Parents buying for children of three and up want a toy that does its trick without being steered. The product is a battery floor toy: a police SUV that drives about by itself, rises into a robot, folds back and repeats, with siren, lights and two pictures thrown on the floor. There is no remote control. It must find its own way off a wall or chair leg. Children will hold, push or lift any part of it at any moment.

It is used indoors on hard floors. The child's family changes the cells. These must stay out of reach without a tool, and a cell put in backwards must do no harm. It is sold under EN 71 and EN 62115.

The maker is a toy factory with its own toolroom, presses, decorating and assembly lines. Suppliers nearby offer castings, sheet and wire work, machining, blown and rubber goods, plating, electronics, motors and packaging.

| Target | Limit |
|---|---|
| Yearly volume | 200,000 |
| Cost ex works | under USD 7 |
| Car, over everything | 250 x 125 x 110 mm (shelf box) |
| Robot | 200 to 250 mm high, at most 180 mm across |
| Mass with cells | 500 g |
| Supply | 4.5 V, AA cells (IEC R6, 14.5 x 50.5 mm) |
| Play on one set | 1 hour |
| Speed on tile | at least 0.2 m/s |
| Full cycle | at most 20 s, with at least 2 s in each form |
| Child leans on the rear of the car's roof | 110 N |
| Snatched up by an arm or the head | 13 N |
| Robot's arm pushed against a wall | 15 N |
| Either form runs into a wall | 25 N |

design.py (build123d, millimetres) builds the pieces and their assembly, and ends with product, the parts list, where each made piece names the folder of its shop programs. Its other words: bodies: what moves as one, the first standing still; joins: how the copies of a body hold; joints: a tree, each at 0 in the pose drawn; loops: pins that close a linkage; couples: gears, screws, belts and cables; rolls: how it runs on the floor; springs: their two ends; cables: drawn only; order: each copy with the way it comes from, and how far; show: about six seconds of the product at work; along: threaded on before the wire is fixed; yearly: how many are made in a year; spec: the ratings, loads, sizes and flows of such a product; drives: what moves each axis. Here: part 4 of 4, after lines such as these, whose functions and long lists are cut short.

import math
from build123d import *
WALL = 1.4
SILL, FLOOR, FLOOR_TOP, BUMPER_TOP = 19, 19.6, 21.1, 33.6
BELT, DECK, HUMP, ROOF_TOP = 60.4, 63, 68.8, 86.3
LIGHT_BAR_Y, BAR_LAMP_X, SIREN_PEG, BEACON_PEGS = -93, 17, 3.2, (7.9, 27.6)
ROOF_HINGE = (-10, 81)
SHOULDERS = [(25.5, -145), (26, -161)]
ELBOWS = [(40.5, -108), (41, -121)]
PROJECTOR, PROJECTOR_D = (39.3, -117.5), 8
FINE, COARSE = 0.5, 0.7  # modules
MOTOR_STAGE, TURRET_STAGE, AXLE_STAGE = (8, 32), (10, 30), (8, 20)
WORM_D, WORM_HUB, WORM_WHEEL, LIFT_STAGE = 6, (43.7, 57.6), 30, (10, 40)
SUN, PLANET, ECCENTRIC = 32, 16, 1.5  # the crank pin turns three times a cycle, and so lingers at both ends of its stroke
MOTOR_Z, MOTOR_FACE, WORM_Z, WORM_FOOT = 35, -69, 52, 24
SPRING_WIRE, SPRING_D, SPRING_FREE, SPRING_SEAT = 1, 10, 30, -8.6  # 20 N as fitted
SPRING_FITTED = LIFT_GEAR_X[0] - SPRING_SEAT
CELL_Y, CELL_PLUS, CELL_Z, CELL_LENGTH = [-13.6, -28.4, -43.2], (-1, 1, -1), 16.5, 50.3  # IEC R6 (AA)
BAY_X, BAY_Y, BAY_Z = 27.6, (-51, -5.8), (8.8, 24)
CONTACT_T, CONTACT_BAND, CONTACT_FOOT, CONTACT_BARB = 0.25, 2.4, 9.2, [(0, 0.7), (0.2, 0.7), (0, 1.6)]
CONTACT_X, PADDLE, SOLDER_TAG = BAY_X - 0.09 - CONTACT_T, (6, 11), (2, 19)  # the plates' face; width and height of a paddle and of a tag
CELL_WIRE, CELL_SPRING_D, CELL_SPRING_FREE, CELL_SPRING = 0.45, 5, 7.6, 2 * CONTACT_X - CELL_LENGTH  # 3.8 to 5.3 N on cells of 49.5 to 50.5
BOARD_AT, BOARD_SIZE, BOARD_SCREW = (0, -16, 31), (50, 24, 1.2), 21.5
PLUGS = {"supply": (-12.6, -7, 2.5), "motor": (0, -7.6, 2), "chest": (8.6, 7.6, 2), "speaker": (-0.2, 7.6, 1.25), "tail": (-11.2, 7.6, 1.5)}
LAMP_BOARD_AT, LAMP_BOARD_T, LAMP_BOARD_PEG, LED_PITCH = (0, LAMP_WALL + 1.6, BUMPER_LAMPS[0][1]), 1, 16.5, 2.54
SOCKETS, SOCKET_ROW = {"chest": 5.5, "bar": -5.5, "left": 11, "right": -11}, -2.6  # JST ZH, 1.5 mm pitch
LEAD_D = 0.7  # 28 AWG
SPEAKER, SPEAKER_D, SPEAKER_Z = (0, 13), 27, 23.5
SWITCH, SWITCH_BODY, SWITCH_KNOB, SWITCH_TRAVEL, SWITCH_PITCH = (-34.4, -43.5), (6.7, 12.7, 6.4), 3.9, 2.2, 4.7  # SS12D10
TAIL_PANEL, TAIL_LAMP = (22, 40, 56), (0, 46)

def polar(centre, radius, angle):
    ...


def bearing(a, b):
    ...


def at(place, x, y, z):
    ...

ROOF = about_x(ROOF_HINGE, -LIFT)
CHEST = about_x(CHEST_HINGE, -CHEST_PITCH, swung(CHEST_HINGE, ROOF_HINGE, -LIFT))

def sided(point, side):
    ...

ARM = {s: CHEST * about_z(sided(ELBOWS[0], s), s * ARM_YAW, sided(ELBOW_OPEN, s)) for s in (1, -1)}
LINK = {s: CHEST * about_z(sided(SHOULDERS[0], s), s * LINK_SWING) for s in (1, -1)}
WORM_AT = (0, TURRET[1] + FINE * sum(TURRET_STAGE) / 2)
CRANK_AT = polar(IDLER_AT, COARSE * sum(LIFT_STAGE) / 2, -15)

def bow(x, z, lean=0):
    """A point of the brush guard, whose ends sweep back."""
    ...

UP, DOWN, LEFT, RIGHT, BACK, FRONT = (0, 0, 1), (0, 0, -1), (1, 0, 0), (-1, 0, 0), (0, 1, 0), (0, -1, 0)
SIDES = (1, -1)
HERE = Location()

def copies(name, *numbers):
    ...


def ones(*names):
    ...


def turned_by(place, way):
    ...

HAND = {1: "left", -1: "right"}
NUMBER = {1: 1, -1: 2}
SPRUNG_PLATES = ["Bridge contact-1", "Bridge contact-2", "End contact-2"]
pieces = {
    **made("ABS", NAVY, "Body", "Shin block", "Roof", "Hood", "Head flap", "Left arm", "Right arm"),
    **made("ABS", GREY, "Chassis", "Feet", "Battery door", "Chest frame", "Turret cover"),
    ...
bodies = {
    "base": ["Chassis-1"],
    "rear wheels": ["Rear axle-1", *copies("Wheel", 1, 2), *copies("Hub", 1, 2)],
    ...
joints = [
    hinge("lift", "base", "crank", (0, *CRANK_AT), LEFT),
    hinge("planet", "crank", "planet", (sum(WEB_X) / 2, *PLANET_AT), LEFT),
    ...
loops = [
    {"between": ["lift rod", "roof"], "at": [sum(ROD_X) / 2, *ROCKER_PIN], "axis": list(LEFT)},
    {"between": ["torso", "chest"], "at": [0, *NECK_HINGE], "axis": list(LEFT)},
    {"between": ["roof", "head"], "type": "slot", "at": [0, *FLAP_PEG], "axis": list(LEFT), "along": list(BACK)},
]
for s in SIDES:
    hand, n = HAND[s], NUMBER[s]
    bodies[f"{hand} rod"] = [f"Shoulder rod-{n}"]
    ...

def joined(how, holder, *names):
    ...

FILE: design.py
joins = [
    # trim is located by pegs or rims and solvent-cemented; lamps, projectors, speaker and switch are set in contact adhesive
    *joined("glue", "Body-1", "Tail light-1", "Rail-1"), *joined("glue", "Tail light-1", "Lamp-6"), *joined("glue", "Chassis-1", "Speaker-1", "Switch-1"),
    *joined("glue", "Roof-1", "Rail-2", *ones("Red beacon", "Blue beacon", "Siren cap")), *joined("glue", "Shin block-1", *copies("Shin plate", 1, 2)),
    *joined("glue", "Torso-1", "Belt-1", "Shield-1"), *joined("glue", "Chest frame-1", "Grille-1", "Bumper lens-1"), *joined("glue", "Grille-1", "Brush guard-1"),
    *([f"Hub-{n}", f"Wheel-{n}", "glue"] for n in (1, 2, 3, 4)),
    *joined("glue", "Roof-1", *copies("Lamp", 4, 5)), *joined("glue", "Chest frame-1", "Lamp board-1"), *joined("solder", "Lamp board-1", *copies("Lamp", 1, 2, 3)),
    *([f"Cell spring-{n}", plate, "solder"] for n, plate in enumerate(SPRUNG_PLATES, 1)),
    # barbed contacts, knurled pins and shafts, the motor's pinion and the stretched tyres
    *joined("press", "Roof-1", *copies("Hinge pin", 1, 2, 3, 4)),
    *joined("press", "Chassis-1", *copies("Bridge contact", 1, 2), *copies("End contact", 1, 2), "Door nut-1"), *joined("press", "Shin block-1", *copies("Stub pin", 3, 4)),
    *joined("press", "Torso-1", "Cross pin-2"), *joined("press", "Head flap-1", "Fork pin-1"), *joined("press", "Right gear case-1", "Cross pin-1", "Idler shaft-1"),
    *joined("press", "Motor rotor-1", "Pinion-1"), *joined("press", "Worm shaft-1", "Worm-1", "Crown gear-1"), *joined("press", "Turret shaft-1", "Turret gear-1", "Pinion-2"),
    *joined("press", "Drive axle-1", "Axle crown-1", "Drive wheel-1"), *joined("press", "Crank shaft-1", "Crank-1", "Clutch dog-1", "Clutch collar-1"),
    ["Roof pin-1", "Left gear case-1", "press"], ["Catch pin-1", "Gooseneck-2", "press"],
    ["Tyre-1", "Drive wheel-1", "press"], ["Tyre-2", "Idle wheel-1", "press"],
]
for s in SIDES:
    hand, n = HAND[s].title(), NUMBER[s]
    joins += [[f"Wheel-{n}", "Rear axle-1", "press"], [f"Wheel-{n + 2}", f"Stub pin-{n}", "press"],
              [f"Flap pin-{n}", "Head flap-1", "press"], [f"Horn pin-{n}", f"{hand} shoulder link-1", "press"],
              [f"Projector-{n}", f"{hand} arm-1", "glue"], *joined("press", f"{hand} arm-1", f"Elbow pin-{n}", f"Hinge pin-{n + 4}")]


def mesh(follows, drive, ratio, *between):
    return {"follows": follows, "drive": drive, "ratio": ratio, "between": list(between)}


# The motor drives all of these; they are listed from the crank back to it
couples = [
    {**mesh("planet", "lift", SUN / PLANET, "Planet gear-1", "Right gear case-1"), "planet": True},
    mesh("idler", "lift", -LIFT_STAGE[1] / LIFT_STAGE[0], "Idler gear-1", "Lift gear-1"),
    mesh("worm wheel", "idler", -LIFT_STAGE[1] / LIFT_STAGE[0], "Worm wheel-1", "Idler gear-1"),
    mesh("worm", "worm wheel", WORM_WHEEL, "Worm-1", "Worm wheel-1"),
    mesh("motor", "worm", MOTOR_STAGE[1] / MOTOR_STAGE[0], "Pinion-1", "Crown gear-1"),
    mesh("turret shaft", "worm", -TURRET_STAGE[0] / TURRET_STAGE[1], "Turret gear-1", "Crown gear-1"),
    # the turret is a differential: its axle follows the turret shaft less the swivel
    mesh("drive", "turret shaft", -AXLE_STAGE[0] / AXLE_STAGE[1], "Axle crown-1", "Pinion-2"),
]


def put(names, way=UP, travel=40, place=HERE):
    return {"put": [names] if isinstance(names, str) else names, "from": turned_by(place, way), "travel": travel}


def slid(name, *moves, place=HERE):
    return {"put": [name], "path": [turned_by(place, move) for move in moves]}


def rolled_in(name, pinion_at, pinion, wheel, angle):
    """An upright gear that rolls by an angle round the pinion behind it, into its half bearing."""
    pitch_point = polar(pinion_at, FINE * pinion / 2, angle / 2 - 90)
    return {**slid(name, (*polar((0, 0), 1.3, angle - 90), 0), (50, 0, 0)), "turn": {"at": [*pitch_point, 0], "axis": list(UP), "angle": angle * (1 + pinion / wheel)}}


def group(name, first, *steps):
    return {"group": name, "steps": [{"put": [first] if isinstance(first, str) else first}, *steps]}


def side_steps(steps):
    """The steps of the left side, then those of the right."""
    return [step for s in SIDES for step in steps(s, HAND[s].title(), NUMBER[s], (s, 0, 0), (-s, 0, 0))]


order = [
    group("drive axle", "Drive axle-1", put("Axle crown-1", LEFT), put("Drive wheel-1", LEFT), put("Tyre-1", LEFT), put("Idle wheel-1", RIGHT), put("Tyre-2", RIGHT)),
    group("turret", "Turret-1", put("Turret shaft-1", DOWN), put("Pinion-2", DOWN), put("Turret gear-1"), put("@drive axle", DOWN), put("Turret cover-1", DOWN),
          put(copies("Long screw", 14, 15), DOWN)),
    group("worm", "Worm shaft-1", put("Crown gear-1", DOWN), put("Worm-1")),
    group("motor", ones("Motor", "Motor rotor"), put("Pinion-1", FRONT)),
    group("clutch", "Crank shaft-1", *(put(name, RIGHT, 50) for name in ones("Clutch dog", "Lift gear", "Clutch spring", "Clutch collar"))),
    group("crank", "Crank-1", put("Planet gear-1", LEFT)),
    group("rocker", "Rocker-1", put("Lift rod-1", LEFT), put("Washer screw-6", LEFT)),
    group("catch", "Gooseneck-2", put("Catch pin-1", LEFT)),
    group("gearbox", "Right gear case-1", put(["Cross pin-1", "Idler shaft-1"], LEFT),
          put("@worm", LEFT, 50), slid("@motor", (0, 3.5, 0), (50, 0, 0)), *(put(name, LEFT, 50) for name in ("Worm wheel-1", "Idler gear-1", "@clutch")),
          rolled_in("@turret", WORM_AT, *TURRET_STAGE, 22), put("Left gear case-1", LEFT, 50),
          put(copies("Long screw", 11, 12, 13), RIGHT), put("@crank", RIGHT), put("Gooseneck-1", LEFT), put("Roof pin-1", LEFT, 70),
          put("@rocker", RIGHT), put("Washer screw-5", RIGHT), put("@catch", RIGHT)),
    group("body", "Body-1", slid("Tail light-1", (0, -4, 0), (0, 0, -60)), slid("Lamp-6", (0, -8, 0), (0, 0, -60))),
    group("roof", "Roof-1", put(copies("Lamp", 4, 5), DOWN, 50, ROOF), put(["Rail-2", "Red beacon-1", "Blue beacon-1"], UP, 20, ROOF), put("Siren cap-1", UP, 20, ROOF)),
    group("torso", "Torso-1", put("Belt-1", FRONT), put("Shield-1", FRONT)),
    group("legs", "Shin block-1", put(copies("Shin plate", 1, 2), UP, 60), put("@torso", UP, 60), put("Stub pin-3", LEFT), put("Stub pin-4", RIGHT)),
    group("head", "Head flap-1", put("Fork pin-1", LEFT), put("Head-1", FRONT), put("Long screw-16", BACK)),
    group("lamps", "Lamp board-1", put(copies("Lamp", 1, 2, 3), FRONT, 15, CHEST)),
    group("front", "Chest frame-1", put("@lamps", BACK, 40, CHEST), *(put(name, FRONT, 20, CHEST) for name in ones("Bumper lens", "Grille", "Brush guard"))),
    *side_steps(lambda s, hand, n, out, into: [
        group(f"{hand} link", f"{hand} shoulder link-1", put(f"Shoulder rod-{n}", UP, 20, CHEST), put(f"Horn pin-{n}", UP, 20, CHEST)),
        group(f"{hand} arm", f"{hand} arm-1", put(f"Projector-{n}", DOWN, 30, ARM[s]), put(f"{hand} fist-1", into, 20, ARM[s]),
              put(copies("Short screw", 2 * n + 8, 2 * n + 9), into, 20, ARM[s]), put(f"Stub pin-{n}", into, 20, ARM[s]),
              put(f"Wheel-{n + 2}", out, 30, ARM[s]), put(f"Hub-{n + 2}", out, 20, ARM[s]))]),
    group("chest", "Hood-1", put("@head", UP, 40, CHEST),
          *side_steps(lambda s, hand, n, out, into: [slid(f"Flap pin-{n}", (9 * s, 0, 0), (0, 0, -20), place=CHEST), put(f"Guide link-{n}", DOWN, 20, CHEST), put(f"@{hand} link", DOWN, 30, CHEST)]),
          put(copies("Washer screw", 1, 2, 3, 4), DOWN, 30, CHEST), put("@front", FRONT, 40, CHEST), put(copies("Long screw", 17, 18), DOWN, 40, CHEST)),
    *(group(f"contact {n}", plate, put(f"Cell spring-{n}", (plus, 0, 0), 15)) for n, (plate, plus) in enumerate(zip(SPRUNG_PLATES, CELL_PLUS), 1)),
    group("door", "Battery door-1", put("Door screw-1", DOWN, 15), put("Door clip-1", RIGHT, 8)),
    {"put": ["Chassis-1"]},
    *(put(f"@contact {n}", DOWN) for n in (1, 2, 3)), put("End contact-1", DOWN), put("Door nut-1"), put(ones("Switch", "Switch knob")), put(ones("Speaker", "Board")), put(copies("Short screw", 2, 3)),
    put("Rear axle-1", LEFT, 100), put("@gearbox", UP, 100), put(copies("Long screw", 7, 8, 9, 10), UP, 60),
    put("@body", UP, 120), put(copies("Long screw", 1, 2, 3, 4), DOWN, 80), slid("Rail-1", (0, 0, 2.2), (0, 18, 0), (0, 0, 40)),
    put("@roof", BACK, 60), put("Cross member-1", FRONT), put(copies("Short screw", *range(4, 10)), FRONT),
    put("@legs", UP, 100), put(copies("Long screw", 5, 6), DOWN, 70), put("Feet-1", DOWN), put("Short screw-1", DOWN),
    put("@chest", FRONT, 100), put("Cross pin-2", RIGHT, 60),
    *side_steps(lambda s, hand, n, out, into: [*(slid(pin, (-9 * s, 0, 0), (0, 0, -45), (70 * s, 0, 0), place=CHEST) for pin in copies("Hinge pin", n + 2, n)),
                                               put(f"@{hand} arm", out, 40, CHEST), put([f"Elbow pin-{n}", f"Hinge pin-{n + 4}"], UP, 30, CHEST),
                                               put(f"Wheel-{n}", out), put(f"Hub-{n}", out)]),
    put(copies("Cell", 1, 2, 3), DOWN), {**slid("@door", (3, 0, 0), (0, 0, -20)), "turn": {"at": [-BAY_X - 0.8, 0, BAY_Z[0] - WALL / 2], "axis": list(BACK), "angle": 7}},
]


def on(body, place, *points):
    return [(body, at(place, *point)) for point in points]


def lead(colour, stations):
    """A wire through stations (body, point)."""
    points = [Vector(*point) for _, point in stations]
    ways = [(b - a).normalized() for a, b in zip(points, points[1:])]
    return {"d": LEAD_D, "finish": f"{colour} plastic",
            "through": [[body, point, list((before + after).normalized())] for (body, point), before, after in zip(stations, ways[:1] + ways, ways + ways[-1:])]}


def twin(route):
    """The two leads of a load; route gives the stations for plus (+1) and for minus (-1)."""
    return [lead("red", route(1)), lead("black", route(-1))]


def plug(name, pole):
    x, y, pitch = PLUGS[name]
    return on("base", Pos(*BOARD_AT) * Pos(x - pole * pitch / 2, y, BOARD_SIZE[2]), (0, 0, 0), (0, 0, 7))


def socket(name, pole):
    _, y, z = LAMP_BOARD_AT
    return on("chest", CHEST * Pos(SOCKETS[name], y + LAMP_BOARD_T, z - SOCKET_ROW + 0.75 * pole), (0, 0, 0), (0, 6.4, 0))


def up_the_back(x):
    """Past the roof hinge beside the left gooseneck, then between the cross member and the roof, which hold the leads."""
    bend = ((x, *polar(ROOF_HINGE, radius, angle)) for radius, angle in ((9.4, 300), (19, 270), (20, 235), (18, 205)))
    return (on("base", HERE, (x, -9, 52), (x, -13, 68))
            + on("roof", ROOF, *bend, (x - 7, -26.4, 79.6), (x - 11, -32, 82.4), (x - 14, -48, 82.4), (x - 16, -66, 82.4), (x - 14, -86, 82.4), (x - 12, -98, 78.6)))


def under_the_hood(side, shift):
    """Round the chest hinge and past the shoulder post."""
    way = ((21.4, -115, 57), (20.6, -128, 56), (18.4, -141, 51), (16.6, -149, 47.2), (13, -154.6, 45.4))
    return on("roof", ROOF, (side * (22 + shift), -108, 70)) + on("chest", CHEST, *((side * (x + shift), y, z) for x, y, z in way))


def beacon_leg(side, pole):
    return side * (BAR_LAMP_X + 1.25 * pole), LIGHT_BAR_Y, ROOF_TOP - 2.5


def to_projector(side, pole):
    hand, root = HAND[side], SHOULDERS[0]
    beside = lambda along, off, z: (*sided(polar(polar(root, along, bearing(root, ELBOWS[0])), off, bearing(root, ELBOWS[0]) + 90), side), z + 0.4 * pole)
    return (socket(hand, pole) + on("chest", CHEST, (side * 14.4, -156, 41.4 + 0.4 * pole), (side * 17.6, -149, 43 + 0.4 * pole))
            + on(f"{hand} link", LINK[side], beside(5, 5.8, 45.6), beside(14, 4.9, 48.2), beside(21, 3.8, 46.4), beside(25, 3, 42.4))
            + on(f"{hand} arm", ARM[side], (side * (PROJECTOR[0] - 1), PROJECTOR[1] - 2 + pole, 42), (side * PROJECTOR[0] + 1.25 * pole, PROJECTOR[1], 39.8)))


tag_x, tag_z, switch_z = CONTACT_X + CONTACT_T / 2, CONTACT_FOOT + SOLDER_TAG[1], FLOOR_TOP + SWITCH_BODY[2] + 4
# One rail: 4.5 V from three AA cells, through the slide switch (the stop), the polarity guard Q5 and a 0.75 A resettable fuse; 0.6 A running, 1.2 A stalled.
# Motor: Q1 at plug "motor", behind a 0.5 A resettable fuse of its own that a stall trips. Speaker: Q2 at "speaker". Tail light: Q4 at "tail".
# Plug "chest" takes the rail, Q3 (steady) and Q4 (flashing) to the lamp board, where each bumper lamp, each projector and the light bar has its own resistor.
# The main board's plugs go in before the body, the tail light's on a loop; the lamp board's go in last, from under the raised chest.
cables = [
    lead("red", on("base", HERE, (-tag_x, CELL_Y[0], tag_z), (-tag_x - 0.6, CELL_Y[0] - 2, 32), (-31, -22, 34), (SWITCH[0], SWITCH[1] + 10, 35), (SWITCH[0], SWITCH[1] + SWITCH_PITCH, switch_z))),
    lead("red", on("base", HERE, (*SWITCH, switch_z), (SWITCH[0] + 1, SWITCH[1] + 2, 37), (-29, -28, 39), (-20, -22, 42.4)) + plug("supply", 1)[::-1]),
    lead("black", on("base", HERE, (tag_x, CELL_Y[2], tag_z), (tag_x, CELL_Y[2] + 2, 32), (24, -32, 37), (12, -21, 43), (-6, -21, 43.6)) + plug("supply", -1)[::-1]),
    *twin(lambda p: plug("motor", p) + on("base", HERE, (-p, -25.6, 41.2), (-p, -30, 41.2), (-5 * p, -36.6, 39.6), (-7.5 * p, MOTOR_FACE + 27.3, MOTOR_Z + 2))),
    *twin(lambda p: plug("speaker", p) + on("base", HERE, (-2 * p, -3, 40), (-3 * p, SPEAKER[1] - 10.5, 34), (-3 * p, SPEAKER[1] - 10.5, SPEAKER_Z + 3.2))),
    *twin(lambda p: plug("tail", p) + on("base", HERE, *((x - p, y, z) for x, y, z in ((-10, -4, 52), (-9, 6, 66), (-5, 18, 68), (-1, 22, 58), (3, 10, 56), (2, 4, 49))),
                                         (-1.25 * p, 13, TAIL_LAMP[1]), (-1.25 * p, 19.8, TAIL_LAMP[1]))),
    *(lead(colour, plug("chest", 2 * p) + up_the_back(22 - 0.8 * p) + under_the_hood(1, -0.8 * p) + socket("chest", 2 * p)[::-1]) for colour, p in (("red", 1), ("black", 0), ("blue", -1))),
    *twin(lambda p: on("roof", ROOF, beacon_leg(-1, p), (-BAR_LAMP_X - 1 - p, -97, 80)) + under_the_hood(-1, 0.4 * p) + socket("bar", p)[::-1]),
    *twin(lambda p: on("roof", ROOF, beacon_leg(-1, p), (-10, LIGHT_BAR_Y - 2 * p, 83.6), (10, LIGHT_BAR_Y - 2 * p, 83.6), beacon_leg(1, p))),
    *(cable for s in SIDES for cable in twin(lambda p: to_projector(s, p))),
]

product = {
    "name": "Transforming police SUV robot",
    "yearly": 200000,
    "pieces": pieces, "bodies": bodies, "joins": joins, "joints": joints, "loops": loops, "couples": couples, "cables": cables, "order": order,
    "springs": [{"copy": "Clutch spring-1", "from": ["crank", [SPRING_SEAT, *CRANK_AT]], "to": ["crank", [SPRING_SEAT + SPRING_FITTED, *CRANK_AT]]},
                *({"copy": f"Cell spring-{n}", "from": ["base", [-plus * CONTACT_X, y, CELL_Z]], "to": ["base", [plus * (CELL_SPRING - CONTACT_X), y, CELL_Z]]}
                  for n, (y, plus) in enumerate(zip(CELL_Y, CELL_PLUS), 1))],
    "rolls": {"along": list(FRONT), "wheels": [["drive", "Tyre-1"], ["idle wheel", "Tyre-2"], ["rear axle", "Wheel-1"]], "driven_by": "drive"},
    # The motor gives 1 mN m at 8000 rpm: 0.38 N m at the crank (1920:1, a fifth gets through), which needs 0.16 and whose clutch slips at 0.3 to 0.4, and 0.25 m/s on the floor (30:1).
    "drives": [{"joint": "lift", "by": ["Motor-1", "Motor rotor-1"], "rated": 0.25, "peak": 0.3, "speed": 25}],
    "show": [{"move": {"switch": SWITCH_TRAVEL}, "seconds": 0.3}, {"light": True, "seconds": 0.3}, {"move": {"lift": 180}, "seconds": 2.4}, {"move": {"swivel": 360}, "seconds": 0.8},
             {"move": {"lift": 360}, "seconds": 2.4}],
    "spec": {"grams": 445, "volts": 4.5,
             "loads": [{"on": "Body-1", "newtons": 110, "way": list(DOWN), "at": [0, 0, ROOF_TOP]},  # a child leans on it; after 0.4 mm the roof rests on the gearbox
                       {"on": "Left arm-1", "newtons": 13, "way": list(UP), "at": at(ARM[1], 45, -125, 50)},  # snatched up by an arm or the head, three times its weight
                       {"on": "Head-1", "newtons": 13, "way": list(UP), "at": [0, -44, 206]},
                       {"on": "Left arm-1", "newtons": 15, "way": turned_by(CHEST, BACK), "at": at(ARM[1], 38, -175, 38)},  # an open arm meets a wall, or is pushed shut
                       {"on": "Feet-1", "newtons": 25, "way": list(BACK), "at": [21, -130, 12]},  # the robot runs into a wall
                       {"on": "Brush guard-1", "newtons": 25, "way": turned_by(CHEST, BACK), "at": at(CHEST, *bow(36, 44))}]},
}
